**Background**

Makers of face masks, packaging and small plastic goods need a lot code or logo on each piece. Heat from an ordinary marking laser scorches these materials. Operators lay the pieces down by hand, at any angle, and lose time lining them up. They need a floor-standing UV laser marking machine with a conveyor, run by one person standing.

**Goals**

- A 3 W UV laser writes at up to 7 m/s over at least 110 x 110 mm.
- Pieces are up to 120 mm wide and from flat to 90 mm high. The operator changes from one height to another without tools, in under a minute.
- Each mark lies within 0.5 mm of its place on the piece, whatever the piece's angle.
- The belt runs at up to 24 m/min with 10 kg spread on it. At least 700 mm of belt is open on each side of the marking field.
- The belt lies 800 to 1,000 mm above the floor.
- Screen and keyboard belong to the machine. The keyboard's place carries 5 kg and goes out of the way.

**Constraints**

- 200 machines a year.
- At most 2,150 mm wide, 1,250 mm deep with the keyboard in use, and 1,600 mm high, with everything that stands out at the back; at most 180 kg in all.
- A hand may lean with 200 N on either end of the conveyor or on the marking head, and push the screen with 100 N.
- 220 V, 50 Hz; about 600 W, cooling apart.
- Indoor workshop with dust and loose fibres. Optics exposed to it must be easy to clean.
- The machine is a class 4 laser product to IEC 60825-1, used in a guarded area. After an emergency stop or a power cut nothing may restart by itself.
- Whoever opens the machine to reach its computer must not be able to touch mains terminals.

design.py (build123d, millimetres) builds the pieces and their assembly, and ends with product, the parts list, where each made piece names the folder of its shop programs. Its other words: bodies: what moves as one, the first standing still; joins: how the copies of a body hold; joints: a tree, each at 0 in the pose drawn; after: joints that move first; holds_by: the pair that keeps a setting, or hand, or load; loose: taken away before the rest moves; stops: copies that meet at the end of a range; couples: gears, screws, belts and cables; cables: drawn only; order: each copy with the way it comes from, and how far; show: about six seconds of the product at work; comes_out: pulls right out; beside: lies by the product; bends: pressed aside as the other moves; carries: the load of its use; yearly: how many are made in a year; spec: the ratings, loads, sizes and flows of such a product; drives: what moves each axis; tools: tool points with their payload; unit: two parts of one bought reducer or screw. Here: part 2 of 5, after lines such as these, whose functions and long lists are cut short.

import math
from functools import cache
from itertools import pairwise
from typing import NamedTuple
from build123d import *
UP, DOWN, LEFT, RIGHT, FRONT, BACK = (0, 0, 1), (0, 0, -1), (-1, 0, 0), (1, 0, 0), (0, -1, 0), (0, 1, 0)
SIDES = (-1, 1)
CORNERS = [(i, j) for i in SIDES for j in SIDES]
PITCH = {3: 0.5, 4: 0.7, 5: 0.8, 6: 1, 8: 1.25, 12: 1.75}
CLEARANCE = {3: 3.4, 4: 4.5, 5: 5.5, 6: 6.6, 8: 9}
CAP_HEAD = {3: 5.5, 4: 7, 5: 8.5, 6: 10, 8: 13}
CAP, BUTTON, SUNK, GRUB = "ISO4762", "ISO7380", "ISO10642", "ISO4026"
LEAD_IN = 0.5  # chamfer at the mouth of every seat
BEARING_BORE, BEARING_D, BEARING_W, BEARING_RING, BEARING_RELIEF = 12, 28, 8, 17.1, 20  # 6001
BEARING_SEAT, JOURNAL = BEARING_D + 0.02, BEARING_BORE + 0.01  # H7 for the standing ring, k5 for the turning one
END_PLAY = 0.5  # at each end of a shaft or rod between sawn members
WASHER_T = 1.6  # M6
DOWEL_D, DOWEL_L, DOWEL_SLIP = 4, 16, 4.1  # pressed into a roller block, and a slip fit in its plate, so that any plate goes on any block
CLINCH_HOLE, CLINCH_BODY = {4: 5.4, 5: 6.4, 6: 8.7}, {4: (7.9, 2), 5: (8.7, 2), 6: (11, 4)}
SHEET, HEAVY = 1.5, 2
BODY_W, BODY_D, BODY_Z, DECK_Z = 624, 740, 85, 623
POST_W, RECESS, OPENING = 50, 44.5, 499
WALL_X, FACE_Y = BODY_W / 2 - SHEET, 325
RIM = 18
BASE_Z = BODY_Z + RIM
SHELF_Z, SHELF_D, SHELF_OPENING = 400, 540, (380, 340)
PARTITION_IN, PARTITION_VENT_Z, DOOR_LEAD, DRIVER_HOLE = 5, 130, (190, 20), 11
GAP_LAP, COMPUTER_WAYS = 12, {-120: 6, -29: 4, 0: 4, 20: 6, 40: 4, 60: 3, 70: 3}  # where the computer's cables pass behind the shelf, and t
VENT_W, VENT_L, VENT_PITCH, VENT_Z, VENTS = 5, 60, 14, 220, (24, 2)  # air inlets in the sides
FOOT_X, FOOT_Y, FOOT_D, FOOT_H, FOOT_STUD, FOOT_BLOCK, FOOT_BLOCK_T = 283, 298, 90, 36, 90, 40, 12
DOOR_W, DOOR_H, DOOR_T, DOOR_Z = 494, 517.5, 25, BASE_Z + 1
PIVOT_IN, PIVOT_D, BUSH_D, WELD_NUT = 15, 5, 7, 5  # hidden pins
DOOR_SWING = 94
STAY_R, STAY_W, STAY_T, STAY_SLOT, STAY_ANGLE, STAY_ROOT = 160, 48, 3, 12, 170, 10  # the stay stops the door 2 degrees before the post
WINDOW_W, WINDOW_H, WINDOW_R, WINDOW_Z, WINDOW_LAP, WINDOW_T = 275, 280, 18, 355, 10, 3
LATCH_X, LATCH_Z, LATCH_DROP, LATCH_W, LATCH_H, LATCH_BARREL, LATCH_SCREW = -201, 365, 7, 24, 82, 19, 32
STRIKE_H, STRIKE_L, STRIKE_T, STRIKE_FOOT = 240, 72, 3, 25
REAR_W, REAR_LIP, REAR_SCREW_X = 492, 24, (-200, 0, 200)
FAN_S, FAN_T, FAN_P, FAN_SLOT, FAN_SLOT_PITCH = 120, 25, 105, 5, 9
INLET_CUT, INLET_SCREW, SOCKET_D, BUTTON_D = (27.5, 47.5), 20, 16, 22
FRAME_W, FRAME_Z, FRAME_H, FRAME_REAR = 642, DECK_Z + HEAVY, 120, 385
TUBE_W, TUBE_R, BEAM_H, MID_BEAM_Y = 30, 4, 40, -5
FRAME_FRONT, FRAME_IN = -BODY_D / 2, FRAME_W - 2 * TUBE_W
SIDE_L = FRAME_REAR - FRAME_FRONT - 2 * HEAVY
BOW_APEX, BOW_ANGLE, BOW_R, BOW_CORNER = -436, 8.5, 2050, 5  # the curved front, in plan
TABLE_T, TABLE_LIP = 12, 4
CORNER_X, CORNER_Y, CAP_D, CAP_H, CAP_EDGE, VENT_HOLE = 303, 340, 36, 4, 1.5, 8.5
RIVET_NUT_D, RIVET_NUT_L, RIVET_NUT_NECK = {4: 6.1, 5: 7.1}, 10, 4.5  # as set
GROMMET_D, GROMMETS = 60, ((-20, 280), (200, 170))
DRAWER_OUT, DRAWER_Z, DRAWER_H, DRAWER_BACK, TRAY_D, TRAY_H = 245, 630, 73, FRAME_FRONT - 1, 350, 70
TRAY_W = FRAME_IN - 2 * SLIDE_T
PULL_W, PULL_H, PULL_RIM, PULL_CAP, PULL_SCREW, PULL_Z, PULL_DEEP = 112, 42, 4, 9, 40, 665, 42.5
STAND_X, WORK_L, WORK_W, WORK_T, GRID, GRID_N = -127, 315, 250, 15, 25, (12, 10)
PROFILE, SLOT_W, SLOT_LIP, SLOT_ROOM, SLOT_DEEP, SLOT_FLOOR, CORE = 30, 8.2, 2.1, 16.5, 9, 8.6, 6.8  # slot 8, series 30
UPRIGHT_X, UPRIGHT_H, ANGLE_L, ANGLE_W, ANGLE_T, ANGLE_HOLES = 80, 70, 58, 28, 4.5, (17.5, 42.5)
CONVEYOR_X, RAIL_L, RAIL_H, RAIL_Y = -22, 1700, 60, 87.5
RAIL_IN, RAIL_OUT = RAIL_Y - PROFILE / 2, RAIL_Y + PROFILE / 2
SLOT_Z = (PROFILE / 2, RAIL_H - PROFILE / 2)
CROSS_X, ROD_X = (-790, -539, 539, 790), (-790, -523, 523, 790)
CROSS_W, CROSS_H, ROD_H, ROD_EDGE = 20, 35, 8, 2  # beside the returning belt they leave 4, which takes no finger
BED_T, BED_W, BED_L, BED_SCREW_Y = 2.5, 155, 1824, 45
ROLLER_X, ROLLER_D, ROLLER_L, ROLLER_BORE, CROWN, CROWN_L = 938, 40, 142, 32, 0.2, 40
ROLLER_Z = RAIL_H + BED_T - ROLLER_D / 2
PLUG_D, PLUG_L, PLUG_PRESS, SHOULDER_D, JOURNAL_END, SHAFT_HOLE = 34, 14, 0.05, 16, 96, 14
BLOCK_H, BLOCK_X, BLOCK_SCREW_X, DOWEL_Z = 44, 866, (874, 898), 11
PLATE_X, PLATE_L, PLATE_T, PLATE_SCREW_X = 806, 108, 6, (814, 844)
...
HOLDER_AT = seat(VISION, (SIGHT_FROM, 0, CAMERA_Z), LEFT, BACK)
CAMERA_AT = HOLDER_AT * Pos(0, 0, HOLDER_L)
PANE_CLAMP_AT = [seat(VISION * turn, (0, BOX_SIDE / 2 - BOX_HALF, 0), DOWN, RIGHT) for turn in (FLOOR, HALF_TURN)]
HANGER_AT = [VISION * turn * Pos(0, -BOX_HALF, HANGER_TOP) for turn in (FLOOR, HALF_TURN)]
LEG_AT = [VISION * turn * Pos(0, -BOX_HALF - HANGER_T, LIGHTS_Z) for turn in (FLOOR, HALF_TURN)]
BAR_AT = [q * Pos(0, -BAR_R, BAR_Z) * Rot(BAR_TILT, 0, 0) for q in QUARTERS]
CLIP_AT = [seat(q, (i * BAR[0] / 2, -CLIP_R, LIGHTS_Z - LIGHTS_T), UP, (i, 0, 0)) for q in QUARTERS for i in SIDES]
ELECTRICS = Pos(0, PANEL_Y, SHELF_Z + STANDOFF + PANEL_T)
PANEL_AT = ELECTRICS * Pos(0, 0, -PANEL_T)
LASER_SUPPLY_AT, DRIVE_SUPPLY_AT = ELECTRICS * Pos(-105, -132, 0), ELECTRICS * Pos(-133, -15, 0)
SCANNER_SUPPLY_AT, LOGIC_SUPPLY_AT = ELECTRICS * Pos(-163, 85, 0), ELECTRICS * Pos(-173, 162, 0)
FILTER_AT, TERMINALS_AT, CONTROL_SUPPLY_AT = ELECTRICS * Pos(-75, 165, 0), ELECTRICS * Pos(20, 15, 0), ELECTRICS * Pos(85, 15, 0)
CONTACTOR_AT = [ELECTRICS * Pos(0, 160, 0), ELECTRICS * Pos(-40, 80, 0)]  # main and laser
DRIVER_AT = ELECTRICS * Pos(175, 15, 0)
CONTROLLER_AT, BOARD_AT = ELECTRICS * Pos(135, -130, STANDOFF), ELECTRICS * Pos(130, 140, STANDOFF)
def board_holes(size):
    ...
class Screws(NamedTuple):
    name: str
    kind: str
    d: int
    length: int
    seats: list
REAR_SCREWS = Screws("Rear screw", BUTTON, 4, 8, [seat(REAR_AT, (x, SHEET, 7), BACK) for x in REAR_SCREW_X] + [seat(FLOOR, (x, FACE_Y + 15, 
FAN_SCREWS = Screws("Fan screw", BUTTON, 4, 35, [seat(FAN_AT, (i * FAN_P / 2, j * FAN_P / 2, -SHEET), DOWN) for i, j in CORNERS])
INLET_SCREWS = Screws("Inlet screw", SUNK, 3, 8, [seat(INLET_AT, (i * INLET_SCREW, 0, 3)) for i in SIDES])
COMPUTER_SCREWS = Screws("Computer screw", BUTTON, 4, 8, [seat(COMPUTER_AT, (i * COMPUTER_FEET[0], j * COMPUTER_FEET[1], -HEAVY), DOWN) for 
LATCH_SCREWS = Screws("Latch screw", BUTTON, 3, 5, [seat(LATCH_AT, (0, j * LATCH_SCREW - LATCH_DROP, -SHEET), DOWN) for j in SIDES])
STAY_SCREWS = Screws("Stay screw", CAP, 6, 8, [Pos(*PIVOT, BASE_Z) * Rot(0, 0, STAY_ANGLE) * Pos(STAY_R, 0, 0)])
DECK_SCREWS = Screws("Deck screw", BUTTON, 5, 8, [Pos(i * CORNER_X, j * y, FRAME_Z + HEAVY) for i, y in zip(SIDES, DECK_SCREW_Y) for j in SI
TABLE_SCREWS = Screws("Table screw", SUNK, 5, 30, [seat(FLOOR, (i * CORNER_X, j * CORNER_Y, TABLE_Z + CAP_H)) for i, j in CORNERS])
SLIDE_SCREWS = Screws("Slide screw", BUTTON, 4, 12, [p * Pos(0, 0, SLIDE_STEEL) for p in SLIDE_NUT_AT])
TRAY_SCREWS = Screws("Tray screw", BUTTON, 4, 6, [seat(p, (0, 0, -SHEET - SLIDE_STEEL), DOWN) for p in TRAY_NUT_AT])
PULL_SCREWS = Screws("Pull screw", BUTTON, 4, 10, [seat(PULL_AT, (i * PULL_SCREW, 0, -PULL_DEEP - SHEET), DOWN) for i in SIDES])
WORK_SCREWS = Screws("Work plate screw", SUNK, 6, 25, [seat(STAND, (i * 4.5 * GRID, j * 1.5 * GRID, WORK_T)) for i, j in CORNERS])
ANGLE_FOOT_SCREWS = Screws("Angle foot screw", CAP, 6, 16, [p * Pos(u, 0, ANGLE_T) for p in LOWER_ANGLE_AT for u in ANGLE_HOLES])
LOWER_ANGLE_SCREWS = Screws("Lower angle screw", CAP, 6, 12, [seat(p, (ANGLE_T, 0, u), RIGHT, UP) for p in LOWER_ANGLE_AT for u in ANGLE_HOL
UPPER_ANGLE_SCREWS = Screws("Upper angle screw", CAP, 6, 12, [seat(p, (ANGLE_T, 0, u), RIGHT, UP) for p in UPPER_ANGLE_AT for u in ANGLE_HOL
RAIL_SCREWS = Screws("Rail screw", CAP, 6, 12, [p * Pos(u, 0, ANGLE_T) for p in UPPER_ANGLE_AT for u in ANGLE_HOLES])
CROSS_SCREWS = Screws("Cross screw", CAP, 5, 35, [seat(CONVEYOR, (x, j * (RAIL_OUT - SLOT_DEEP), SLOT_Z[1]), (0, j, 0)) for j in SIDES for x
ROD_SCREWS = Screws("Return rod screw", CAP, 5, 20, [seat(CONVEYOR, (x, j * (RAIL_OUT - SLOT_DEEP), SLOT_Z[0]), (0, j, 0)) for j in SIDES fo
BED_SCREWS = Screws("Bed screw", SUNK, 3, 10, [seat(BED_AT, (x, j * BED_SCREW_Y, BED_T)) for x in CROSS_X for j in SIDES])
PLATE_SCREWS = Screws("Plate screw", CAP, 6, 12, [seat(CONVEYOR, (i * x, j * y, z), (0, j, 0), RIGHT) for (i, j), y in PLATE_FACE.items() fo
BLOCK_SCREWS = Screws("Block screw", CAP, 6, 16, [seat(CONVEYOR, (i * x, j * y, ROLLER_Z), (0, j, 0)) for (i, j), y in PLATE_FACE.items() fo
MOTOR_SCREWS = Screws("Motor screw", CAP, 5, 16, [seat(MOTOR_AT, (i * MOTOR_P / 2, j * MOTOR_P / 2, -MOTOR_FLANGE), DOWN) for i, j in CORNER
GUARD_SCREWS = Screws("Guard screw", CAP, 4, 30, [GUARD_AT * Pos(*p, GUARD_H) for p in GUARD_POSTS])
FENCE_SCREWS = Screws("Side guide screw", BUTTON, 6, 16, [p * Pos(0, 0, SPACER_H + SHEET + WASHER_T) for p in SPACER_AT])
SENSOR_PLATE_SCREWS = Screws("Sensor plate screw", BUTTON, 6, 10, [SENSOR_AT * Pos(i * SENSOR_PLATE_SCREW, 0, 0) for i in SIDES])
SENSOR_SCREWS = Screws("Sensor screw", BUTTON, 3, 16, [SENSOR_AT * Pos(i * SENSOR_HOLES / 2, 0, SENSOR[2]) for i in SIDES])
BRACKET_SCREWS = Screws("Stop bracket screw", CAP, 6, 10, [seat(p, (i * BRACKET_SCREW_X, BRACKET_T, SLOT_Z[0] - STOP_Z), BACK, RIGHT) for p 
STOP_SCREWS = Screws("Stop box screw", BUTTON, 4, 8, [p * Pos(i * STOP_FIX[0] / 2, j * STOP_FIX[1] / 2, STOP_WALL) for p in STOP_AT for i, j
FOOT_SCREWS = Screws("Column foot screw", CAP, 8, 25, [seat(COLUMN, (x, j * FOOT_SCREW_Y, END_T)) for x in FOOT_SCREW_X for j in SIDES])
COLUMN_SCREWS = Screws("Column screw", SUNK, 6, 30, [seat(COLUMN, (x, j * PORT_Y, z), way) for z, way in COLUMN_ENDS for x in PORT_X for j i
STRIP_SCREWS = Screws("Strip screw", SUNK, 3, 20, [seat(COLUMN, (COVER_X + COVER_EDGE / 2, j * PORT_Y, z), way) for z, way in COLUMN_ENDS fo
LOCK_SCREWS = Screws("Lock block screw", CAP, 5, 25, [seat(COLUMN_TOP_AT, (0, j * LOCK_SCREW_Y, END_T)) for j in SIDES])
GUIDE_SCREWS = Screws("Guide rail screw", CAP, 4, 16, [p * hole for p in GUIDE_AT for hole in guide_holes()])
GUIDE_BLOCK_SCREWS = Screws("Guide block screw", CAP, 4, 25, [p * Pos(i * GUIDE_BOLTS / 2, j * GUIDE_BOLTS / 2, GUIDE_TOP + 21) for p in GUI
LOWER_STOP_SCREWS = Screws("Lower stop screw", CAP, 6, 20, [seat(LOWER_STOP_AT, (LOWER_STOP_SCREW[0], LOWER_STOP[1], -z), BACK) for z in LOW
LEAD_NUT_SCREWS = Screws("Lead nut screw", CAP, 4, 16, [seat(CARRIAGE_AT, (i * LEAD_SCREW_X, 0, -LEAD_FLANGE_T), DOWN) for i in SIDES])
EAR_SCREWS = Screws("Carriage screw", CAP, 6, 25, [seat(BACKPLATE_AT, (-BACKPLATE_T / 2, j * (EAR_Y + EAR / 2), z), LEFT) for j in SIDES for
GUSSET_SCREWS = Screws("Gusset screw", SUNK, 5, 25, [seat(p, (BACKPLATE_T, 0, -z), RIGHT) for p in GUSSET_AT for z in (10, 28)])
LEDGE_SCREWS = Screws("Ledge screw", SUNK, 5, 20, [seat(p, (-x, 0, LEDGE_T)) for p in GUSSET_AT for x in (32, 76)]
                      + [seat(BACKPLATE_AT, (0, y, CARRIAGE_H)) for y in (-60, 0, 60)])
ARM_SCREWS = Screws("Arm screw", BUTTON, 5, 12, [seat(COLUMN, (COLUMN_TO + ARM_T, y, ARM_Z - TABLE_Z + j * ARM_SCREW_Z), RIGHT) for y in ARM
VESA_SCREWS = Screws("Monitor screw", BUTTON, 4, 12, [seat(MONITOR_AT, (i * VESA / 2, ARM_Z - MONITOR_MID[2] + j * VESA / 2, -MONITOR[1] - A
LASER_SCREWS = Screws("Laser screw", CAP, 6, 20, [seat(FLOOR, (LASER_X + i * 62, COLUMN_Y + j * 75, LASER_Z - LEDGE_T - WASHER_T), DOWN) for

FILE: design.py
LASER_END_SCREWS = Screws("Laser end screw", SUNK, 5, 30, [seat(p, (x, 0, -LASER_FLOOR), DOWN) for p in LASER_END_AT for x in (-50, 0, 50)]
                          + [seat(MOUNT_AT, (0, j * 11, -LASER_FLOOR), DOWN) for j in SIDES])
SOURCE_SCREWS = Screws("Source screw", SUNK, 5, 65, [seat(p, (i * SOURCE_SCREW_X, 0, -LASER_FLOOR), DOWN) for p in RISER_AT for i in SIDES])
COVER_SCREWS = Screws("Cover screw", BUTTON, 4, 8, [seat(p, (i * 65, 0, LASER_H - LASER_FLOOR)) for p in LASER_END_AT for i in SIDES]
                      + [seat(LASER, (i * LASER_W / 2, y, LASER_FLOOR / 2), (i, 0, 0)) for i in SIDES for y in (-200, 60, 200)])
EXPANDER_GRUBS = Screws("Expander screw", GRUB, 4, 10, [seat(EXPANDER_AT * Rot(0, 0, angle), (EXPANDER_D / 2 + 10, 0, j * MOUNT_RING), RIGHT) for angle in (120, 240, 0) for j in SIDES])
POINTER_SCREWS = Screws("Pointer screw", CAP, 3, 10, [POINTER_AT * Pos(0, j * POINTER_SCREW, 4) for j in SIDES])
HEAD_BOLTS = Screws("Head bolt", CAP, 5, 55, [seat(ADAPTER_AT, (i * BOLT_X, j * BOLT_Z, -LASER_END), DOWN) for i, j in CORNERS])

CASE_SCREWS = Screws("Case screw", SUNK, 3, 20, [seat(HEAD, (x, HEAD_BACK, z), BACK) for x in WALL_SCREW_X for z in (6, 31)])
HOOD_SCREWS = Screws("Hood screw", SUNK, 3, 20, [seat(HEAD, (x, HEAD_BACK, z), BACK) for x in WALL_SCREW_X for z in (62, 78)])
FACE_SCREWS = Screws("Face screw", SUNK, 3, 10, [seat(HEAD, (x, HEAD_FRONT, z), FRONT) for x in WALL_SCREW_X for z in (6, 31)])
RING_SCREWS = Screws("Ring screw", SUNK, 3, 14, [HEAD * Rot(0, 0, angle) * Pos(RING_PCD / 2, 0, HEAD_FLOOR) for angle in (0, 90, 180)])
GALVO_SCREWS = Screws("Galvo block screw", CAP, 4, 40, [GALVO_BLOCK_AT * Pos(x, GALVO_FACE + GALVO_WALL / 2, 33) for x in (-16.5, 24)])
GALVO_GRUBS = Screws("Galvo screw", GRUB, 4, 6, [seat(HEAD, (MIRROR_GAP + GALVO_D / 2 + 6, 0, MIRROR_Z + MIRROR_OUT + GALVO_GRIP / 2), RIGHT),
                                                 seat(HEAD, (0, GALVO_FACE + GALVO_WALL / 2, MIRROR_Z + GALVO_D / 2 + 6))])
SERVO_SCREWS = Screws("Servo screw", CAP, 3, 8, [p * Pos(SERVO_SCREW[0], j * SERVO_SCREW[1], 3) for p in SERVO_AT for j in SIDES])
HEAD_PLUG_SCREWS = Screws("Head plug screw", CAP, 3, 20, [p * Pos(0, 0, POST_H + HOOD_H) for p in POST_AT])

TOP_MID = BOX_H - BOX_TOP / 2
BOX_TOP_SCREWS = Screws("Box top screw", BUTTON, 3, 12, [seat(VISION, (x, j * BOX_HALF, TOP_MID), (0, j, 0)) for j in SIDES for x in (-7, 29)])
BOX_END_SCREWS = Screws("Box end screw", BUTTON, 3, 12, [seat(VISION, (END_SCREW_X, j * BOX_HALF, z), (0, j, 0)) for j in SIDES for z in (33, 63)])
GLASS_RAIL_SCREWS = Screws("Glass rail screw", BUTTON, 3, 12, [seat(SLOPE, (x, j * BOX_HALF, 0), (0, j, 0)) for j in SIDES for x in GLASS_RAIL_SCREW])
BOX_FLOOR_SCREWS = Screws("Box floor screw", BUTTON, 3, 12, [seat(p, (x, 0, -BOX_FLOOR), DOWN) for p in BOX_SIDE_AT for x in (-32, 28)])
PANE_SCREWS = Screws("Window clamp screw", BUTTON, 3, 6, [p * Pos(i * PANE_SCREW_X, 0, SHEET) for p in PANE_CLAMP_AT for i in SIDES])
LIP_SCREWS = Screws("Lip screw", BUTTON, 3, 8, [seat(VISION, ((FLOOR_FROM + BOX_FROM) / 2, j * 30, 0), DOWN) for j in SIDES])
SIGHT_SCREWS = Screws("Camera tube screw", SUNK, 4, 25, [seat(VISION, (x, j * 20, BOX_H)) for x in (-115, -90) for j in SIDES])
SIGHT_TOP_SCREWS = Screws("Camera lid screw", SUNK, 3, 16, [seat(SIGHT_END_AT, (0, j * 35, SIGHT_H / 2 + LID_T)) for j in SIDES])
SIGHT_LOW_SCREWS = Screws("Camera end screw", BUTTON, 3, 10, [seat(SIGHT_END_AT, (0, j * 35, -SIGHT_H / 2), DOWN) for j in SIDES])
HOLDER_SCREWS = Screws("Holder screw", CAP, 3, 16, [seat(HOLDER_AT, (i * HOLDER_SCREW, j * HOLDER_SCREW, -SIGHT_END), DOWN) for i, j in CORNERS])
CAMERA_SCREWS = Screws("Camera screw", BUTTON, 3, 12, [seat(CAMERA_AT, (-HOLDER_S / 2, j * CAMERA_HOLES / 2, -CAMERA_IN / 2), LEFT) for j in SIDES])
CHEEK_LOW_SCREWS = Screws("Cheek foot screw", BUTTON, 4, 14, [seat(VISION, (x, j * BOX_HALF, TOP_MID), (0, j, 0)) for j in SIDES for x in (-111, -82)])
CHEEK_SCREWS = Screws("Cheek screw", BUTTON, 4, 14, [seat(VISION, (-66, j * BOX_HALF, z), (0, j, 0)) for j in SIDES for z in (114, 140)])
HANGER_PLATE_SCREWS = Screws("Adapter plate screw", SUNK, 4, 30, [seat(HEAD, (HEAD_FROM - HANGER_PLATE_T, j * 20, z), LEFT) for j in SIDES for z in (14, 30)])
HANGER_SCREWS = Screws("Hanger screw", BUTTON, 4, 10, [seat(p, (i * HANGER_X, -HANGER_T, HANGER_SCREW_Z[0] - HANGER_TOP), FRONT) for p in HANGER_AT for i in SIDES])
LEG_SCREWS = Screws("Leg screw", BUTTON, 4, 8, [seat(p, (i * HANGER_X, -LEG_T, HANGER_SCREW_Z[1] - LIGHTS_Z), FRONT) for p in LEG_AT for i in SIDES])
LIGHTS_SCREWS = Screws("Light frame screw", BUTTON, 4, 8, [seat(VISION, (i * LEG_SCREW[0], j * LEG_SCREW[1], LIGHTS_Z + LEG_T)) for i, j in CORNERS])
CLIP_SCREWS = Screws("Clip screw", BUTTON, 3, 6, [seat(p, (CLIP_SCREW[1] - BAR[0] / 2, j * CLIP_SCREW[0], -HEAVY), DOWN) for p in CLIP_AT for j in SIDES])
BAR_SCREWS = Screws("Light screw", BUTTON, 3, 8, [seat(p, (i * (BAR[0] / 2 + HEAVY), 0, 0), (i, 0, 0)) for p in BAR_AT for i in SIDES])

PANEL_SCREWS = Screws("Panel screw", BUTTON, 4, 8, [ELECTRICS * Pos(i * PANEL_SCREW[0], j * PANEL_SCREW[1], 0) for i, j in CORNERS])
LASER_SUPPLY_SCREWS = Screws("Laser supply screw", BUTTON, 4, 8, [seat(LASER_SUPPLY_AT, (*p, -PANEL_T), DOWN) for p in LASER_SUPPLY[-1]])
SUPPLY_SCREWS = Screws("Supply screw", BUTTON, 3, 6, [seat(place, (*p, -PANEL_T), DOWN) for place, size in (
    (DRIVE_SUPPLY_AT, DRIVE_SUPPLY), (SCANNER_SUPPLY_AT, SCANNER_SUPPLY), (LOGIC_SUPPLY_AT, LOGIC_SUPPLY), (CONTROL_SUPPLY_AT, CONTROL_SUPPLY)) for p in size[-1]])
LUG_SCREWS = Screws("Lug screw", BUTTON, 4, 6, [place * Pos(0, j * (size[1] / 2 + LUG), LUG_T) for place, size in (
    (FILTER_AT, FILTER), *[(p, CONTACTOR) for p in CONTACTOR_AT], (TERMINALS_AT, TERMINALS), (DRIVER_AT, DRIVER)) for j in SIDES])
BOARD_SCREWS = Screws("Board screw", BUTTON, 3, 6, [place * Pos(*p, BOARD_T) for place, size in ((CONTROLLER_AT, CONTROLLER), (BOARD_AT, BOARD)) for p in board_holes(size)])

REAR_NUT_AT = [seat(p, (0, 0, -SHEET - HEAVY), DOWN) for p in REAR_SCREWS.seats]
DECK_NUT_AT, STAY_NUT_AT = [seat(p, (0, 0, -2 * HEAVY), DOWN) for p in DECK_SCREWS.seats], seat(STAY_SCREWS.seats[0], (0, 0, -HEAVY), DOWN)
PANEL_STANDOFF_AT = [p * Pos(0, 0, -PANEL_T - STANDOFF) for p in PANEL_SCREWS.seats]
SLOT_NUT_AT = {"rail": [p * Pos(0, 0, -ANGLE_T - SLOT_LIP) for p in RAIL_SCREWS.seats],
               "upright": [p * Pos(0, 0, -ANGLE_T - SLOT_LIP) for p in LOWER_ANGLE_SCREWS.seats + UPPER_ANGLE_SCREWS.seats],
               "top": [p * Pos(0, 0, -SLOT_LIP) for p in SPACER_AT] + [p * Pos(0, 0, -BED_T - SLOT_LIP) for p in SENSOR_PLATE_SCREWS.seats],
               "bracket": [p * Pos(0, 0, -BRACKET_T - SLOT_LIP) for p in BRACKET_SCREWS.seats],
               "plate": [seat(CONVEYOR, (i * sum(PLATE_SCREW_X) / 2, j * (RAIL_OUT - SLOT_LIP), z), (0, j, 0), RIGHT) for i, j in CORNERS for z in SLOT_Z]}
SCREW_SETS = [value for value in list(globals().values()) if isinstance(value, Screws)]


# ---------------------------------------------------------------- features that many pieces share
@cache
def turned(*profile):
    """A solid of revolution about z through (radius, z) corners."""
    with BuildPart() as solid:
        with BuildSketch(Plane.XZ):
            Polygon(*profile, align=None)
        revolve(axis=Axis.Z)
    return solid.part


def cut(place, seats, tool):
    """Takes the tool out of the piece that stands at place, once at each seat."""
    with Locations(*[place.inverse() * s for s in seats]):
        add(tool, mode=Mode.SUBTRACT)


def holes(place, seats, d, depth):
    cut(place, seats, turned((0, 0), (d / 2, 0), (d / 2, -depth), (0, -depth)))


def seats_for(place, seats, d, depth):
    """Fitting holes, each with its lead-in."""
    cut(place, seats, turned((0, 0), (d / 2 + LEAD_IN, 0), (d / 2, -LEAD_IN), (d / 2, -depth), (0, -depth)))


def clear(place, *sets):
    """Clearance holes."""
    for screws in sets:
        r, head = CLEARANCE[screws.d] / 2, 1.12 * screws.d
        mouth = ((head, 0), (r, r - head)) if screws.kind == SUNK else ((r, 0),)
        cut(place, screws.seats, turned((0, 0), *mouth, (r, -screws.length), (0, -screws.length)))


def tap(place, *sets, through=0):
    """Tapped holes: blind, with room under the screw's tip and the drill's point, or through to that depth under the head."""
    for screws in sets:
        r, pitch = screws.d / 2, PITCH[screws.d]
        core, thread = round(screws.d - pitch + 0.001, 1) / 2, screws.length + 1.5 * pitch
        if through:
            holes(place, screws.seats, screws.d, through)
        else:
            cut(place, screws.seats, turned((0, 0), (r, 0), (r, -thread), (core, -thread), (core, -thread - 3 * pitch), (0, -thread - 3 * pitch - 0.6 * core)))


def folded(points, t):
    """The section of a strip of thickness t along a middle line, with an inside radius of t at each bend."""
    line = [Vector(p) for p in points]
    normals = [(b - a).normalized().cross(Vector(UP)) for a, b in pairwise(line)]
    mitres = [normals[0], *((a + b) / (1 + a.dot(b)) for a, b in pairwise(normals)), normals[-1]]
    right, left = ([p + m * s * t / 2 for p, m in zip(line, mitres)] for s in (1, -1))
    with BuildSketch() as section:
        Polygon(*right, *left[::-1], align=None)
        for k, (a, b) in enumerate(pairwise(normals), 1):
            for side, radius in zip((right, left), (2 * t, t) if a.cross(b).Z > 0 else (t, 2 * t)):
                fillet(section.vertices().sort_by_distance(side[k])[0], radius)
    return section.sketch


def pan(length, width, t, sides, front, back):
    """A sheet on z = 0 with four flanges up, notched at the corners one thickness past the bends."""
    x, y = (length - t) / 2, (width - t) / 2
    extrude(Plane.XZ * folded([(-x, sides), (-x, t / 2), (x, t / 2), (x, sides)], t), amount=width / 2 - 3 * t, both=True)
    extrude(Plane.YZ * folded([(-y, front), (-y, t / 2), (y, t / 2), (y, back)], t), amount=length / 2 - 3 * t, both=True)


def bow(rear, inset=0):
    """The plan of the curved front as far back as rear, inset from the frame's outside."""
    slope, half = math.radians(BOW_ANGLE), FRAME_W / 2 - inset
    apex = BOW_APEX + inset / math.cos(slope)
    corner = apex + half * math.tan(slope)
    with BuildSketch() as plan:
        Polygon((-half, rear), (-half, corner), (0, apex), (half, corner), (half, rear), align=None)
        fillet(plan.vertices().sort_by(Axis.Y)[0], BOW_R - inset)
        fillet(plan.vertices().filter_by_position(Axis.Y, corner - 0.1, corner + 0.1), BOW_CORNER - inset)
    return plan.sketch


def box_tube(w, h, wall, r):
    with BuildSketch() as section:
        RectangleRounded(w, h, r)
        RectangleRounded(w - 2 * wall, h - 2 * wall, max(r - wall, 0.5), mode=Mode.SUBTRACT)
    return section.sketch


def slotted(cells):
    """The section of a slotted profile that is so many squares high, about its middle."""
    half, floor = PROFILE / 2, PROFILE / 2 - SLOT_DEEP
    knee = floor + (SLOT_ROOM - SLOT_FLOOR) / 2
    flank = [(SLOT_FLOOR / 2, floor), (SLOT_ROOM / 2, knee), (SLOT_ROOM / 2, half - SLOT_LIP), (SLOT_W / 2, half - SLOT_LIP), (SLOT_W / 2, half + 1)]
    middles = [(k - (cells - 1) / 2) * PROFILE for k in range(cells)]
    slots = [Pos(0, y) * Rot(0, 0, a) for y in middles for a in (90, 270)] + [Pos(0, middles[-1]), Pos(0, middles[0]) * HALF_TURN]
    quarter = [(half - SLOT_LIP, half - knee), (SLOT_ROOM / 2, half - knee), (SLOT_FLOOR / 2, half - floor)]
    upper = quarter + [(-x, y) for x, y in quarter[::-1]]
    with BuildSketch() as section:
        RectangleRounded(PROFILE, cells * PROFILE, 2)
        with Locations(*slots):
            Polygon(*flank, *[(-x, y) for x, y in flank[::-1]], align=None, mode=Mode.SUBTRACT)
        with Locations(*[(0, y) for y in middles]):
            Circle(CORE / 2, mode=Mode.SUBTRACT)
        if cells == 2:
            Polygon(*upper, *[(-x, -y) for x, y in upper], align=None, mode=Mode.SUBTRACT)
    return section.sketch


def span(x0, x1, y0, y1, mode=Mode.ADD, r=0):
    """A rectangle between limits."""
    with Locations(((x0 + x1) / 2, (y0 + y1) / 2)):
        if r:
            RectangleRounded(x1 - x0, y1 - y0, r, mode=mode)
        else:
            Rectangle(x1 - x0, y1 - y0, mode=mode)


def pear(r1, r2, length):
    """The outline round two circles, at the origin and along x."""
    a = math.asin((r1 - r2) / length)
    p, q = (r1 * math.sin(a), r1 * math.cos(a)), (length + r2 * math.sin(a), r2 * math.cos(a))
    with BuildSketch() as outline:
        with BuildLine():
            Line(p, q)
            ThreePointArc(q, (length + r2, 0), (q[0], -q[1]))
            Line((q[0], -q[1]), (p[0], -p[1]))
            ThreePointArc((p[0], -p[1]), (-r1, 0), p)
        make_face()
    return outline.sketch


def sleeve(bore, outside, length):
    return turned((bore / 2, 0), (outside / 2, 0), (outside / 2, length), (bore / 2, length))


# ---------------------------------------------------------------- cabinet
def make_left_side():
    """A side wall with its two corner posts."""
    y, post, lip = (BODY_D - SHEET) / 2, -POST_W, (OPENING - BODY_W) / 2
    with BuildPart() as side:
        line = [(lip, RECESS - BODY_D / 2), (post, -y), (-SHEET / 2, -y), (-SHEET / 2, y), (post, y), (lip, BODY_D / 2 - RECESS)]
        extrude(folded(line, SHEET), amount=DECK_Z - BODY_Z, dir=UP)
        with BuildSketch(Plane.YZ):
            with Locations((0, VENT_Z - BODY_Z)), GridLocations(VENT_PITCH, VENT_L + VENT_PITCH, *VENTS):
                SlotOverall(VENT_L, VENT_W, rotation=90)
        extrude(amount=-SHEET, mode=Mode.SUBTRACT)
    return side.part

def make_right_side():
    with BuildPart() as side:
        add(make_left_side())
        holes(SIDE_AT[1], BUTTON_AT.values(), BUTTON_D + 0.3, SHEET)
    return side.part


def make_base():
    with BuildPart() as base:
        pan(2 * WALL_X, 2 * FACE_Y, HEAVY, RIM, RIM, RIM)
        holes(BASE_AT, [p * Pos(0, 0, BASE_Z) for p in FOOT_AT], 14, HEAVY)
        holes(BASE_AT, BUSH_AT, BUSH_D, HEAVY)
        clear(BASE_AT, COMPUTER_SCREWS)
        holes(BASE_AT, REAR_NUT_AT, CLINCH_HOLE[REAR_SCREWS.d], HEAVY)
        holes(BASE_AT, [STAY_NUT_AT], CLINCH_HOLE[STAY_SCREWS.d], HEAVY)
    return base.part


def make_shelf():
    with BuildPart() as shelf:
        pan(2 * WALL_X, SHELF_D, HEAVY, RIM, RIM, RIM)
        with BuildSketch():
            with Locations((0, -PANEL_Y)):
                RectangleRounded(*SHELF_OPENING, 20)  # air for the electrics, and a way to the supplies' screws
        extrude(amount=HEAVY, mode=Mode.SUBTRACT)
        holes(SHELF_AT, PANEL_STANDOFF_AT, CLEARANCE[PANEL_SCREWS.d], HEAVY)
    return shelf.part


def make_partition():
    """Shuts the mains terminals off from the computer's room behind the door; no finger passes its vents."""
    with BuildPart() as partition:
        with BuildSketch(Plane.XZ):
            span(-WALL_X, WALL_X, 0, DECK_Z - SHELF_Z)
            with Locations((0, PARTITION_VENT_Z)), GridLocations(VENT_PITCH, VENT_L + VENT_PITCH, *VENTS):
                SlotOverall(VENT_L, VENT_W, rotation=90, mode=Mode.SUBTRACT)
        extrude(amount=-SHEET)
        holes(PARTITION_AT, [DOOR_LEAD_AT], LEAD_HOLE, SHEET)
    return partition.part


def make_gap_cover():
    """Shuts the gap behind the shelf, and the hollow corner posts. Cables slip into its notches from behind, before the rear panel goes on."""
    wall, rear, deep = WALL_X - 0.5, FACE_Y - 0.5, BODY_D / 2 - 3
    half = [(wall, SHELF_D / 2 - GAP_LAP), (wall, deep), (BODY_W / 2 - POST_W + 2.5, deep), (OPENING / 2 + 2.5, rear)]
    with BuildPart() as cover:
        with BuildSketch():
            Polygon(*half, *[(-x, y) for x, y in half[::-1]], align=None)
            for x, d in COMPUTER_WAYS.items():
                span(x - d / 2 - 0.75, x + d / 2 + 0.75, SHELF_D / 2 + 14, rear + 1, Mode.SUBTRACT)
        extrude(amount=SHEET)
    return cover.part


def make_deck():
    with BuildPart() as deck:
        with BuildSketch():
            RectangleRounded(BODY_W, BODY_D, 2 * SHEET)
        extrude(amount=HEAVY)
        holes(DECK_AT, DECK_GROMMET_AT, GROMMET_D, HEAVY)
        holes(DECK_AT, BUSH_AT, BUSH_D, HEAVY)
        holes(DECK_AT, DECK_NUT_AT, CLINCH_HOLE[DECK_SCREWS.d], HEAVY)
        holes(DECK_AT, REAR_NUT_AT, CLINCH_HOLE[REAR_SCREWS.d], HEAVY)
        holes(DECK_AT, [Pos(*spot(p)[:2], FRAME_Z) for p in PANEL_SCREWS.seats], DRIVER_HOLE, HEAVY)  # over the electrical plate's screws
    return deck.part


def make_foot_block():
    with BuildPart() as block:
        with BuildSketch():
            RectangleRounded(FOOT_BLOCK, FOOT_BLOCK, 3)
            Circle(12 / 2, mode=Mode.SUBTRACT)  # M12
        extrude(amount=FOOT_BLOCK_T)
    return block.part


def make_strike():
    with BuildPart() as strike:
        extrude(folded([(STRIKE_T / 2, STRIKE_FOOT), (STRIKE_T / 2, STRIKE_T / 2), (STRIKE_L, STRIKE_T / 2)], STRIKE_T), amount=STRIKE_H / 2, both=True)
    return strike.part


def make_rear_panel():
    top = DECK_Z - BODY_Z - SHEET / 2
    with BuildPart() as panel:
        extrude(Plane.YZ * folded([(SHEET / 2, 0), (SHEET / 2, top), (REAR_LIP, top)], SHEET), amount=REAR_W / 2, both=True)
        with BuildSketch(Plane(REAR_AT.inverse() * FAN_AT)):
            for row in range(-5, 6):
                with Locations((0, row * FAN_SLOT_PITCH)):
                    SlotOverall(round(2 * math.sqrt((FAN_S / 2 - 4) ** 2 - (row * FAN_SLOT_PITCH) ** 2)), FAN_SLOT)
        with BuildSketch(Plane(REAR_AT.inverse() * INLET_AT)):
            RectangleRounded(*INLET_CUT, 2)
        extrude(amount=-SHEET, mode=Mode.SUBTRACT)
        holes(REAR_AT, [p * Pos(0, 0, SHEET) for p in SOCKET_AT.values()], SOCKET_D + 0.2, SHEET)
        clear(REAR_AT, REAR_SCREWS, FAN_SCREWS, INLET_SCREWS)
    return panel.part


def make_door():
    with BuildPart() as door:
        pan(DOOR_W, DOOR_H, SHEET, DOOR_T, DOOR_T, DOOR_T)
        with BuildSketch(Plane(DOOR_AT.inverse() * WINDOW_AT)):
            RectangleRounded(WINDOW_W, WINDOW_H, WINDOW_R)
        extrude(amount=-SHEET, mode=Mode.SUBTRACT)
        holes(DOOR_AT, [LATCH_AT], LATCH_BARREL + 0.3, SHEET)
        holes(DOOR_AT, PIVOT_AT, CLEARANCE[6], SHEET)
        clear(DOOR_AT, LATCH_SCREWS)
    return door.part


def make_door_stay():
    """Swings with the door about its pins until the end of its slot meets the head of a screw in the base."""
    end = STAY_ANGLE - DOOR_SWING + math.degrees((STAY_SLOT - CAP_HEAD[STAY_SCREWS.d]) / 2 / STAY_R)
    with BuildPart() as stay:
        with BuildSketch():
            SlotArc(CenterArc((0, 0), STAY_R, end, 190 - end), STAY_W)
            SlotArc(CenterArc((0, 0), STAY_R, end, DOOR_SWING + 1), STAY_SLOT, mode=Mode.SUBTRACT)
            span(-2 * STAY_R, 0, -STAY_R, -STAY_ROOT, Mode.SUBTRACT)
        extrude(amount=STAY_T)
    return stay.part


def make_window():
    with BuildPart() as window:
        with BuildSketch():
            RectangleRounded(WINDOW_W + 2 * WINDOW_LAP, WINDOW_H + 2 * WINDOW_LAP, WINDOW_R)
        extrude(amount=WINDOW_T)
    return window.part


def make_electrical_plate():
    with BuildPart() as plate:
        with BuildSketch():
            RectangleRounded(*PANEL, 5)
        extrude(amount=PANEL_T)
        clear(PANEL_AT, PANEL_SCREWS, LASER_SUPPLY_SCREWS, SUPPLY_SCREWS)
        tap(PANEL_AT, LUG_SCREWS)
        holes(PANEL_AT, [p * Pos(0, 0, -BOARD_T - STANDOFF) for p in BOARD_SCREWS.seats], BOARD_SCREWS.d, PANEL_T)
    return plate.part


def make_interlock_board():
    with BuildPart() as board:
        with BuildSketch():
            Rectangle(*BOARD)
            with Locations(*board_holes(BOARD)):
                Circle(BOARD_HOLE / 2, mode=Mode.SUBTRACT)
        extrude(amount=BOARD_T)
    return board.part


# ---------------------------------------------------------------- frame, table, drawer
def make_frame_side():
    """Drilled both ways up, so that one piece serves left and right."""
    with BuildPart() as tube:
        extrude(Plane.XZ * box_tube(TUBE_W, FRAME_H, HEAVY, TUBE_R), amount=SIDE_L / 2, both=True)
        seats_for(FRAME_SIDE_AT[0], SLIDE_NUT_AT, RIVET_NUT_D[SLIDE_SCREWS.d], RIVET_NUT_L)
        for place in FRAME_SIDE_AT:
            seats_for(place, RIVET_NUT_AT, RIVET_NUT_D[TABLE_SCREWS.d], RIVET_NUT_L)
            clear(place, DECK_SCREWS)
            holes(place, [p * Pos(0, 0, FRAME_H - HEAVY) for p in DECK_SCREWS.seats], DRIVER_HOLE, HEAVY)
    return tube.part


def make_frame_back():
    with BuildPart() as tube:
        extrude(Plane.YZ * box_tube(TUBE_W, FRAME_H, HEAVY, TUBE_R), amount=FRAME_IN / 2, both=True)
    return tube.part


def make_frame_beam():
    with BuildPart() as tube:
        extrude(Plane.YZ * box_tube(TUBE_W, BEAM_H, HEAVY, TUBE_R), amount=FRAME_IN / 2, both=True)
    return tube.part


def make_frame_cap():
    with BuildPart() as cap:
        with BuildSketch():
            RectangleRounded(TUBE_W, FRAME_H, TUBE_R)
            with Locations((0, -10)):
                Circle(VENT_HOLE / 2, mode=Mode.SUBTRACT)  # vents the tube
        extrude(amount=HEAVY)
    return cap.part


def make_fascia():
    with BuildPart() as fascia:
        with BuildSketch():
            add(bow(FRAME_FRONT))
            add(bow(0, SHEET), mode=Mode.SUBTRACT)
        extrude(amount=BEAM_H)
    return fascia.part


def make_fascia_rib():
    """Backs the fascia against the front beam."""
    with BuildPart() as rib:
        with BuildSketch():
            add(bow(FRAME_FRONT, SHEET))
            span(1 - FRAME_IN / 2, FRAME_IN / 2 - 1, FRAME_FRONT - 1, FRAME_FRONT + HEAVY)
        extrude(amount=SHEET, dir=UP)
    return rib.part


def make_table():
    with BuildPart() as table:
        with BuildSketch() as plan:
            add(bow(FRAME_REAR + TABLE_LIP, -TABLE_LIP))
            fillet(plan.vertices().group_by(Axis.Y)[-1], BOW_CORNER + TABLE_LIP)
        extrude(amount=TABLE_T)
        holes(TABLE_AT, TABLE_GROMMET_AT, GROMMET_D, TABLE_T)
        clear(TABLE_AT, TABLE_SCREWS)
        tap(TABLE_AT, WORK_SCREWS, FOOT_SCREWS, through=WORK_T + TABLE_T)
    return table.part


def make_table_cap():
    with BuildPart() as cap:
        Cylinder(CAP_D / 2, CAP_H, align=HANG)
        chamfer(cap.edges().sort_by(Axis.Z)[-1], CAP_EDGE)
        clear(TABLE_SCREWS.seats[0], TABLE_SCREWS)
    return cap.part


def make_drawer_tray():
    with BuildPart() as tray:
        pan(TRAY_W, TRAY_D, SHEET, TRAY_H, DRAWER_H, TRAY_H / 2)
        holes(TRAY_AT, TRAY_NUT_AT, CLINCH_HOLE[TRAY_SCREWS.d], SHEET)
        clear(TRAY_AT, PULL_SCREWS)
    return tray.part


def make_drawer_front():
    with BuildPart() as front:
        with BuildSketch():
            add(bow(DRAWER_BACK))
            add(bow(0, SHEET), mode=Mode.SUBTRACT)
        extrude(amount=DRAWER_H)
        with BuildSketch(Plane(DRAWER_FRONT_AT.inverse() * PULL_AT)):
            Rectangle(PULL_W - 2 * PULL_RIM, PULL_H - 2 * PULL_RIM)
        extrude(amount=-PULL_DEEP / 2, mode=Mode.SUBTRACT)
    return front.part


def make_drawer_lid():
    with BuildPart() as lid:
        extrude(bow(DRAWER_BACK, SHEET), amount=SHEET, dir=UP)
    return lid.part


# ---------------------------------------------------------------- stand and conveyor
def make_work_plate():
    fixing = [(STAND.inverse() * p).position for p in WORK_SCREWS.seats]
    grid = [p * Pos(0, 0, WORK_T) for p in GridLocations(GRID, GRID, *GRID_N).local_locations]
    with BuildPart() as plate:
        with BuildSketch():
            RectangleRounded(WORK_L, WORK_W, 4)
        extrude(amount=WORK_T)
        holes(FLOOR, [p for p in grid if all((p.position - q).length > 1 for q in fixing)], ANGLE_FOOT_SCREWS.d, WORK_T)  # M6 grid
        clear(STAND, WORK_SCREWS)
    return plate.part


def make_upright():
    with BuildPart() as upright:
        extrude(slotted(1), amount=UPRIGHT_H, dir=UP)
    return upright.part


def make_rail():
    outer = CROSS_SCREWS._replace(seats=CROSS_SCREWS.seats[:len(CROSS_X)] + ROD_SCREWS.seats[:len(ROD_X)])
    with BuildPart() as rail:
        extrude(Plane.YZ * slotted(2), amount=RAIL_L / 2, both=True)
        clear(RAIL_AT[0], outer)
        holes(RAIL_AT[0], [p * Pos(0, 0, SLOT_DEEP) for p in outer.seats], CAP_HEAD[outer.d] + 0.5, SLOT_LIP)  # the heads pass the lips
        holes(FLOOR, [seat(FLOOR, (i * RAIL_L / 2, 0, PROFILE / 2), (i, 0, 0)) for i in SIDES], 8, JACK_L)  # M8 for the tension screws
    return rail.part


def make_cross_member():
    with BuildPart() as member:
        Box(CROSS_W, 2 * RAIL_IN, CROSS_H)
        tap(CROSS_AT[0], CROSS_SCREWS, BED_SCREWS)
    return member.part


def make_return_rod():
    """A round-edged flat bar under the returning belt. Its ends go into the rails' slots and bear on their floors."""
    with BuildPart() as rod:
        with BuildSketch(Plane.XZ):
            RectangleRounded(CROSS_W, ROD_H, ROD_EDGE)
        extrude(amount=RAIL_IN + SLOT_DEEP, both=True)
        tap(RETURN_ROD_AT[0], ROD_SCREWS)
    return rod.part


def make_bed():
    with BuildPart() as bed:
        with BuildSketch():
            Rectangle(RAIL_L, BED_W)
            RectangleRounded(BED_L, ROLLER_L, 3)
        extrude(amount=BED_T)
        clear(BED_AT, BED_SCREWS)
    return bed.part


def make_side_guide():
    """Lines the work up where it is laid on; the slots set it across the belt."""
    with BuildPart() as guide:
        extrude(Plane.YZ * folded([(FENCE_FROM, SHEET / 2), (FENCE_TO, SHEET / 2), (FENCE_TO, FENCE_H)], SHEET), amount=FENCE_L / 2, both=True)
        with BuildSketch():
            with Locations(*[(i * FENCE_SCREW_X, sum(FENCE_SLOT) / 2) for i in SIDES]):
                SlotCenterToCenter(FENCE_SLOT[1] - FENCE_SLOT[0], CLEARANCE[FENCE_SCREWS.d], rotation=90)
        extrude(amount=SHEET, mode=Mode.SUBTRACT)
    return guide.part


def make_sensor_plate():
    with BuildPart() as plate:
        with BuildSketch():
            RectangleRounded(SENSOR_PLATE_L, SENSOR[1] - 2, 3)
        extrude(amount=BED_T)
        clear(SENSOR_PLATE_AT, SENSOR_PLATE_SCREWS)
        tap(SENSOR_PLATE_AT, SENSOR_SCREWS)
    return plate.part


def make_stop_bracket():
    line = [(BRACKET_T / 2, BRACKET_TOP - STOP_Z), (BRACKET_T / 2, -BRACKET_T / 2), (STOP_OUT + STOP_BOX[1] / 2, -BRACKET_T / 2)]
    with BuildPart() as bracket:
        extrude(Plane.YZ * folded(line, BRACKET_T), amount=BRACKET_W / 2, both=True)
        clear(BRACKET_AT[0], BRACKET_SCREWS)
        tap(BRACKET_AT[0], STOP_SCREWS)
    return bracket.part


def make_end_plate():
    with BuildPart() as plate:
        with BuildSketch():
            RectangleRounded(PLATE_L, RAIL_H, 2)
        extrude(amount=PLATE_T / 2, both=True)
        clear(END_PLATE_AT[0], PLATE_SCREWS, BLOCK_SCREWS)
        holes(END_PLATE_AT[0], DOWEL_AT, DOWEL_SLIP, PLATE_T)
    return plate.part


def make_motor_plate():
    """The fourth end plate, which also carries motor and guard."""
    with BuildPart() as plate:
        with BuildSketch():
            add(pear(*GUARD_R, CENTRES))
            with Locations(Rot(0, 0, MOTOR_ANGLE) * Pos(ROLLER_X - PLATE_X - PLATE_L / 2, ROLLER_Z - RAIL_H / 2)):
                RectangleRounded(PLATE_L, RAIL_H, 2)
            Circle(SHAFT_HOLE / 2, mode=Mode.SUBTRACT)
            with Locations((CENTRES, 0)):
                SlotCenterToCenter(MOTOR_SLIDE, MOTOR_PILOT + 0.4, mode=Mode.SUBTRACT)
            with Locations(*[spot(DRIVE.inverse() * p)[:2] for p in MOTOR_SCREWS.seats]):
                SlotCenterToCenter(MOTOR_SLIDE, CLEARANCE[MOTOR_SCREWS.d], mode=Mode.SUBTRACT)
        extrude(amount=MOTOR_PLATE_T)
        clear(DRIVE, PLATE_SCREWS, BLOCK_SCREWS)
        holes(DRIVE, DOWEL_AT, DOWEL_SLIP, PLATE_T)
        tap(DRIVE, GUARD_SCREWS)
    return plate.part


def roller_block(shaft_depth):
    with BuildPart() as block:
        with BuildSketch():
            Circle(BLOCK_H / 2)
            span(BLOCK_X - ROLLER_X, 0, -BLOCK_H / 2, BLOCK_H / 2)
        extrude(amount=PROFILE)
        inside = [seat(FLOOR, (0, 0, 0), DOWN)]
        seats_for(FLOOR, inside, BEARING_SEAT, BEARING_W + END_PLAY)
        holes(FLOOR, inside, BEARING_RELIEF, BEARING_W + END_PLAY + 1.5)
        holes(FLOOR, inside, SHAFT_HOLE, shaft_depth)
        tap(BLOCK_AT[0], BLOCK_SCREWS._replace(length=BLOCK_SCREWS.length + PLATE_T - MOTOR_PLATE_T))
        cut(BLOCK_AT[0], DOWEL_AT, turned((0, 0), (DOWEL_D / 2, 0), (DOWEL_D / 2, -DOWEL_L - 2), (0, -DOWEL_L - 3.2)))
    return block.part


def make_head_block():
    return roller_block(PROFILE)


def make_tail_block():
    return roller_block(JOURNAL_END - RAIL_IN + 2)


def make_roller():
    r, end, mouth = ROLLER_D / 2, ROLLER_L / 2, PLUG_D / 2
    half = [(r, end - CROWN_L), (r - CROWN, end), (mouth + LEAD_IN, end), (mouth, end - LEAD_IN), (mouth, end - PLUG_L), (ROLLER_BORE / 2, end - PLUG_L)]
    with BuildPart() as roller:
        with BuildSketch(Plane.XZ):
            Polygon(*half, *[(x, -z) for x, z in half[::-1]], align=None)
        revolve(axis=Axis.Z)
    return roller.part


def roller_end(reach):
    plug, shoulder, r = (PLUG_D + PLUG_PRESS) / 2, RAIL_IN - ROLLER_L / 2, JOURNAL / 2
    with BuildPart() as end:
        with BuildSketch(Plane.XZ):
            Polygon((0, -PLUG_L), (plug - LEAD_IN, -PLUG_L), (plug, LEAD_IN - PLUG_L), (plug, 0), (SHOULDER_D / 2, 0), (SHOULDER_D / 2, shoulder),
                    (r, shoulder), (r, reach - LEAD_IN), (r - LEAD_IN, reach), (0, reach), align=None)
        revolve(axis=Axis.Z)
    return end.part


def make_roller_end():
    return roller_end(JOURNAL_END - ROLLER_L / 2)


def make_drive_end():
    with BuildPart() as end:
        add(roller_end(PULLEY_Y + PULLEY_L - ROLLER_L / 2))
        with BuildSketch(Plane.YZ.offset(BEARING_BORE / 2 - KEYWAY)):
            with Locations((0, KEY_Z)):
                SlotOverall(KEY_L, KEY_W, rotation=90)
        extrude(amount=KEYWAY, mode=Mode.SUBTRACT)
    return end.part


def make_belt_guard():
    with BuildPart() as guard:
        extrude(pear(*GUARD_R, CENTRES), amount=GUARD_H, dir=UP)
        fillet(guard.edges().group_by(Axis.Z)[-1], GUARD_WALL)
        extrude(pear(*[r - GUARD_WALL for r in GUARD_R], CENTRES), amount=GUARD_H - GUARD_WALL, dir=UP, mode=Mode.SUBTRACT)
        with Locations(*GUARD_POSTS):
            Cylinder(5, GUARD_H - GUARD_WALL, align=LOW)
        clear(GUARD_AT, GUARD_SCREWS)
        holes(GUARD_AT, [p * Pos(0, 0, 7) for p in BLOCK_SCREWS.seats], CAP_HEAD[BLOCK_SCREWS.d] + 2, 7)  # over a screw's head
    return guard.part


# ---------------------------------------------------------------- column
def column_profile():
    inner = COLUMN_HALF - COLUMN_WALL
    with BuildPart() as profile:
        with BuildSketch():
            span(COLUMN_FROM, COLUMN_TO, -COLUMN_HALF, COLUMN_HALF, r=2)
            span(COLUMN_FROM - 1, COLUMN_TO - COLUMN_WALL, COLUMN_BOSS - COLUMN_HALF, COLUMN_HALF - COLUMN_BOSS, Mode.SUBTRACT, r=0.5)
            span(LOWER_STOP_SCREW[0] + COLUMN_BOSS / 2, COLUMN_TO - COLUMN_BOSS, -inner, inner, Mode.SUBTRACT, r=3)
            for y in ARM_SCREW_Y:  # ribs for the monitor arm's threads
                span(COLUMN_TO - COLUMN_RIB, COLUMN_TO - 1, y - COLUMN_BOSS / 2, y + COLUMN_BOSS / 2, r=1)
            for j in SIDES:  # pads for the guide rails
                span(GUIDE_X - GUIDE_SEAT, COLUMN_TO - 1, j * GUIDE_Y - GUIDE_PAD / 2, j * GUIDE_Y + GUIDE_PAD / 2, r=1)
            with Locations(*[(x, j * COLUMN_HALF) for x in GROOVE_X for j in SIDES]):
                Rectangle(GROOVE_W, 2 * GROOVE_DEEP, mode=Mode.SUBTRACT)
            with Locations(*[(x, j * PORT_Y) for x in PORT_X for j in SIDES]):
                Circle((COLUMN_SCREWS.d - PITCH[COLUMN_SCREWS.d]) / 2, mode=Mode.SUBTRACT)
        extrude(amount=COLUMN_L)
    return profile.part


def make_column():
    with BuildPart() as column:
        add(column_profile())
        with Locations(*[(GUIDE_X - GUIDE_SEAT, j * GUIDE_Y) for j in SIDES]):
            Box(2 * GUIDE_SEAT, GUIDE_SEAT_W, COLUMN_L, align=LOW, mode=Mode.SUBTRACT)  # the rails' seats
        tap(COLUMN_AT, COLUMN_SCREWS, through=COLUMN_SCREWS.length + 2)
        tap(COLUMN_AT, ARM_SCREWS, through=ARM_T + COLUMN_RIB)
        tap(COLUMN_AT, GUIDE_SCREWS, through=GUIDE_S + COLUMN_RIB)
        tap(COLUMN_AT, LOWER_STOP_SCREWS, through=LOWER_STOP[1] + COLUMN_BOSS)
        holes(COLUMN_AT, [KNOB_AT], CLEARANCE[6], KNOB_STUD)
    return column.part


def make_lower_stop():
    """Stands under the carriage's rear ear. Without the conveyor it is taken off, and the whole stroke is free."""
    width, thick, high = LOWER_STOP
    with BuildPart() as stop:
        with BuildSketch(Plane.XZ):
            span(COVER_X + 1, COVER_X + 1 + width, -high, 0, r=2)
        extrude(amount=-thick)
        clear(LOWER_STOP_AT, LOWER_STOP_SCREWS)
    return stop.part


def make_cover_strip():
    with BuildPart() as strip:
        with BuildSketch():
            span(COVER_X, COVER_X + COVER_EDGE, -COLUMN_HALF, COLUMN_HALF, r=1)
            span(COVER_X + COVER_WEB, 0, COLUMN_BOSS - COLUMN_HALF, COLUMN_HALF - COLUMN_BOSS, Mode.SUBTRACT, r=2)
        extrude(amount=COLUMN_L)
        tap(COLUMN_AT, STRIP_SCREWS)
    return strip.part

def make_column_foot():
    with BuildPart() as foot:
        with BuildSketch():
            span(FOOT_FROM, FOOT_TO, -FOOT_HALF, FOOT_HALF, r=5)
        extrude(amount=END_T)
        seats_for(FLOOR, [Pos(0, 0, END_T)], THRUST_D, THRUST_SEAT)
        clear(COLUMN, FOOT_SCREWS, COLUMN_SCREWS, STRIP_SCREWS)
    return foot.part


def make_column_top():
    with BuildPart() as top:
        with BuildSketch():
            span(COVER_X - 0.5, COLUMN_TO + 2, -COLUMN_HALF - 2, COLUMN_HALF + 2, r=3)
        extrude(amount=END_T)
        under = seat(FLOOR, (0, 0, 0), DOWN)
        seats_for(FLOOR, [under], BEARING_SEAT, BEARING_W + 2 * END_PLAY)
        holes(FLOOR, [under], BEARING_RELIEF, END_T)
        clear(COLUMN_TOP_AT, COLUMN_SCREWS, STRIP_SCREWS, LOCK_SCREWS)
    return top.part


def make_lock_block():
    """Holds the top bearing, takes the lock knob and stops the carriage."""
    with BuildPart() as block:
        with BuildSketch():
            span(LOCK_FROM, CARRIAGE_TO, -LOCK_HALF, LOCK_HALF, r=2)
            Circle(BEARING_RELIEF / 2, mode=Mode.SUBTRACT)
        extrude(amount=LOCK_H)
        tap(LOCK_AT, LOCK_SCREWS)
        holes(LOCK_AT, [KNOB_AT], 6, KNOB_STUD)  # M6
    return block.part


def carriage_profile(stock=0):
    """With that much stock on the seats of the guide blocks."""
    wing = COVER_X + COVER_EDGE + WING_GAP
    with BuildPart() as profile:
        with BuildSketch():
            span(wing, GUIDE_X - GUIDE_TOP + stock, -CARRIAGE_HALF, CARRIAGE_HALF)
            span(wing, CARRIAGE_TO, -NUT_BOSS, NUT_BOSS, r=2)
            span(EAR_X, wing + WING, -EAR_Y - EAR, EAR_Y + EAR, r=1)
            span(EAR_X - 1, wing, -EAR_Y, EAR_Y, Mode.SUBTRACT)
        extrude(amount=CARRIAGE_H)
    return profile.part


def make_carriage():
    with BuildPart() as carriage:
        add(carriage_profile())
        seats_for(FLOOR, [seat(FLOOR, (0, 0, 0), DOWN)], LEAD_NUT_D, CARRIAGE_H)
        clear(CARRIAGE_AT, GUIDE_BLOCK_SCREWS)
        holes(CARRIAGE_AT, [p * Pos(0, 0, WING) for p in GUIDE_BLOCK_SCREWS.seats], CAP_HEAD[GUIDE_BLOCK_SCREWS.d] + 0.5, WING)
        tap(CARRIAGE_AT, LEAD_NUT_SCREWS)
        tap(CARRIAGE_AT, EAR_SCREWS, through=EAR_SCREWS.length + WING)
    return carriage.part


def make_carriage_plate():
    with BuildPart() as plate:
        Box(BACKPLATE_T, 2 * (EAR_Y + EAR + 2), CARRIAGE_H - LEDGE_T, align=LOW)
        clear(BACKPLATE_AT, EAR_SCREWS, GUSSET_SCREWS)
        tap(BACKPLATE_AT, LEDGE_SCREWS)
    return plate.part


def make_ledge():
    """The slotted shelf under the laser."""
    with BuildPart() as ledge:
        with BuildSketch():
            RectangleRounded(LEDGE_L, LEDGE_W, 4)
            with Locations(*[spot(LEDGE_AT.inverse() * p)[:2] for p in LASER_SCREWS.seats]):
                SlotCenterToCenter(LEDGE_SLOT, CLEARANCE[LASER_SCREWS.d] + 0.6, rotation=90, mode=Mode.SUBTRACT)
        extrude(amount=LEDGE_T)
        clear(LEDGE_AT, LEDGE_SCREWS)
    return ledge.part


def make_gusset():
    with BuildPart() as gusset:
        with BuildSketch(Plane.XZ):
            Polygon((0, 0), (-GUSSET_L, 0), (-GUSSET_L, -GUSSET_TIP), (0, -GUSSET_H), align=None)
        extrude(amount=GUSSET_T / 2, both=True)
        tap(GUSSET_AT[0], GUSSET_SCREWS, LEDGE_SCREWS)
    return gusset.part


def scale_ticks():
    """(from x, to x, y) of each engraved tick: short, longer at 10, longest at 50."""
    count, start = (SCALE_L - 20) // TICK_PITCH, 1 - SCALE_W / 2
    return [(start, start + (9 if k % 10 == 0 else 6 if k % 2 == 0 else 4), (k - count / 2) * TICK_PITCH) for k in range(count + 1)]


def make_scale():
    with BuildPart() as strip:
        Box(SCALE_W, SCALE_L, SCALE_T, align=LOW)
        with BuildSketch(Plane.XY.offset(SCALE_T)):
            for x0, x1, y in scale_ticks():
                span(x0, x1, y - 0.1, y + 0.1)
        extrude(amount=-0.3, mode=Mode.SUBTRACT)
    return strip.part


def make_monitor_arm():
    foot, reach = COLUMN_Y + ARM_FROM - spot(ARM_AT)[1], MONITOR_MID[0] + VESA / 2 + 15 - spot(ARM_AT)[0]
    with BuildPart() as arm:
        extrude(folded([(ARM_T / 2, foot), (ARM_T / 2, ARM_T / 2), (reach, ARM_T / 2)], ARM_T), amount=ARM_H / 2, both=True)
        clear(ARM_AT, ARM_SCREWS, VESA_SCREWS)
    return arm.part


# ---------------------------------------------------------------- laser housing
def make_laser_base():
    with BuildPart() as base:
        Box(LASER_IN, LASER_L, LASER_FLOOR, align=LOW)
        clear(LASER, LASER_END_SCREWS, SOURCE_SCREWS)
        tap(LASER, LASER_SCREWS, through=WASHER_T + LEDGE_T + LASER_FLOOR)
        tap(LASER, COVER_SCREWS)
    return base.part


def laser_end(place):
    with BuildPart() as plate:
        Box(LASER_IN - COVER_PLAY, LASER_END, LASER_H - SHEET - LASER_FLOOR, align=LOW)
        fillet(plate.edges().filter_by(Axis.Y).group_by(Axis.Z)[-1], SHEET + 0.5)
        tap(place, LASER_END_SCREWS, COVER_SCREWS)
    return plate.part


def make_laser_front():
    with BuildPart() as plate:
        add(laser_end(LASER_END_AT[0]))
        mouth = [seat(ADAPTER_AT, (0, 0, 0))]
        seats_for(LASER_END_AT[0], mouth, BEAM_TUBE_D, BEAM_TUBE_IN)
        holes(LASER_END_AT[0], mouth, BEAM_HOLE, LASER_END)
        holes(LASER_END_AT[0], [HEAD_LEAD_AT], LEAD_HOLE, LASER_END)
        holes(LASER_END_AT[0], [CAMERA_LEAD_AT], CAMERA_HOLE, LASER_END)
        clear(LASER_END_AT[0], HEAD_BOLTS)
        tap(LASER_END_AT[0], POINTER_SCREWS)
    return plate.part


def make_laser_back():
    with BuildPart() as plate:
        add(laser_end(LASER_END_AT[1]))
        holes(LASER_END_AT[1], HOSE_AT, HOSE_HOLE, LASER_END)
        holes(LASER_END_AT[1], [TRUNK_AT], TRUNK_HOLE, LASER_END)
    return plate.part


def make_laser_cover():
    x, z = (LASER_W - SHEET) / 2, LASER_H - SHEET / 2
    with BuildPart() as cover:
        extrude(Plane.XZ * folded([(-x, 0), (-x, z), (x, z), (x, 0)], SHEET), amount=LASER_L / 2, both=True)
        clear(LASER, COVER_SCREWS)
        holes(LASER, [LAMP_AT], PILOT_LAMP_D + 0.2, SHEET)
    return cover.part


def make_riser():
    with BuildPart() as riser:
        Box(RISER_L, RISER_W, RISER_H, align=LOW)
        clear(RISER_AT[0], SOURCE_SCREWS)
    return riser.part


def make_expander_mount():
    """The expander floats in the bore on six screws, which centre it on the beam and square it."""
    axis = AXIS_Z - LASER_FLOOR
    with BuildPart() as mount:
        with BuildSketch(Plane.XZ) as outline:
            span(-MOUNT_STEM / 2, MOUNT_STEM / 2, 0, axis)
            with Locations((0, axis)):
                RegularPolygon(MOUNT_FLATS / 2, 6, major_radius=False)
            fillet(outline.vertices().group_by(Axis.Y)[1], 8)
        extrude(amount=MOUNT_L / 2, both=True)
        seats_for(MOUNT_AT, [EXPANDER_AT * Pos(0, 0, MOUNT_L / 2)], MOUNT_BORE, MOUNT_L)
        tap(MOUNT_AT, LASER_END_SCREWS)
        tap(MOUNT_AT, EXPANDER_GRUBS, through=EXPANDER_GRUBS.length)
    return mount.part
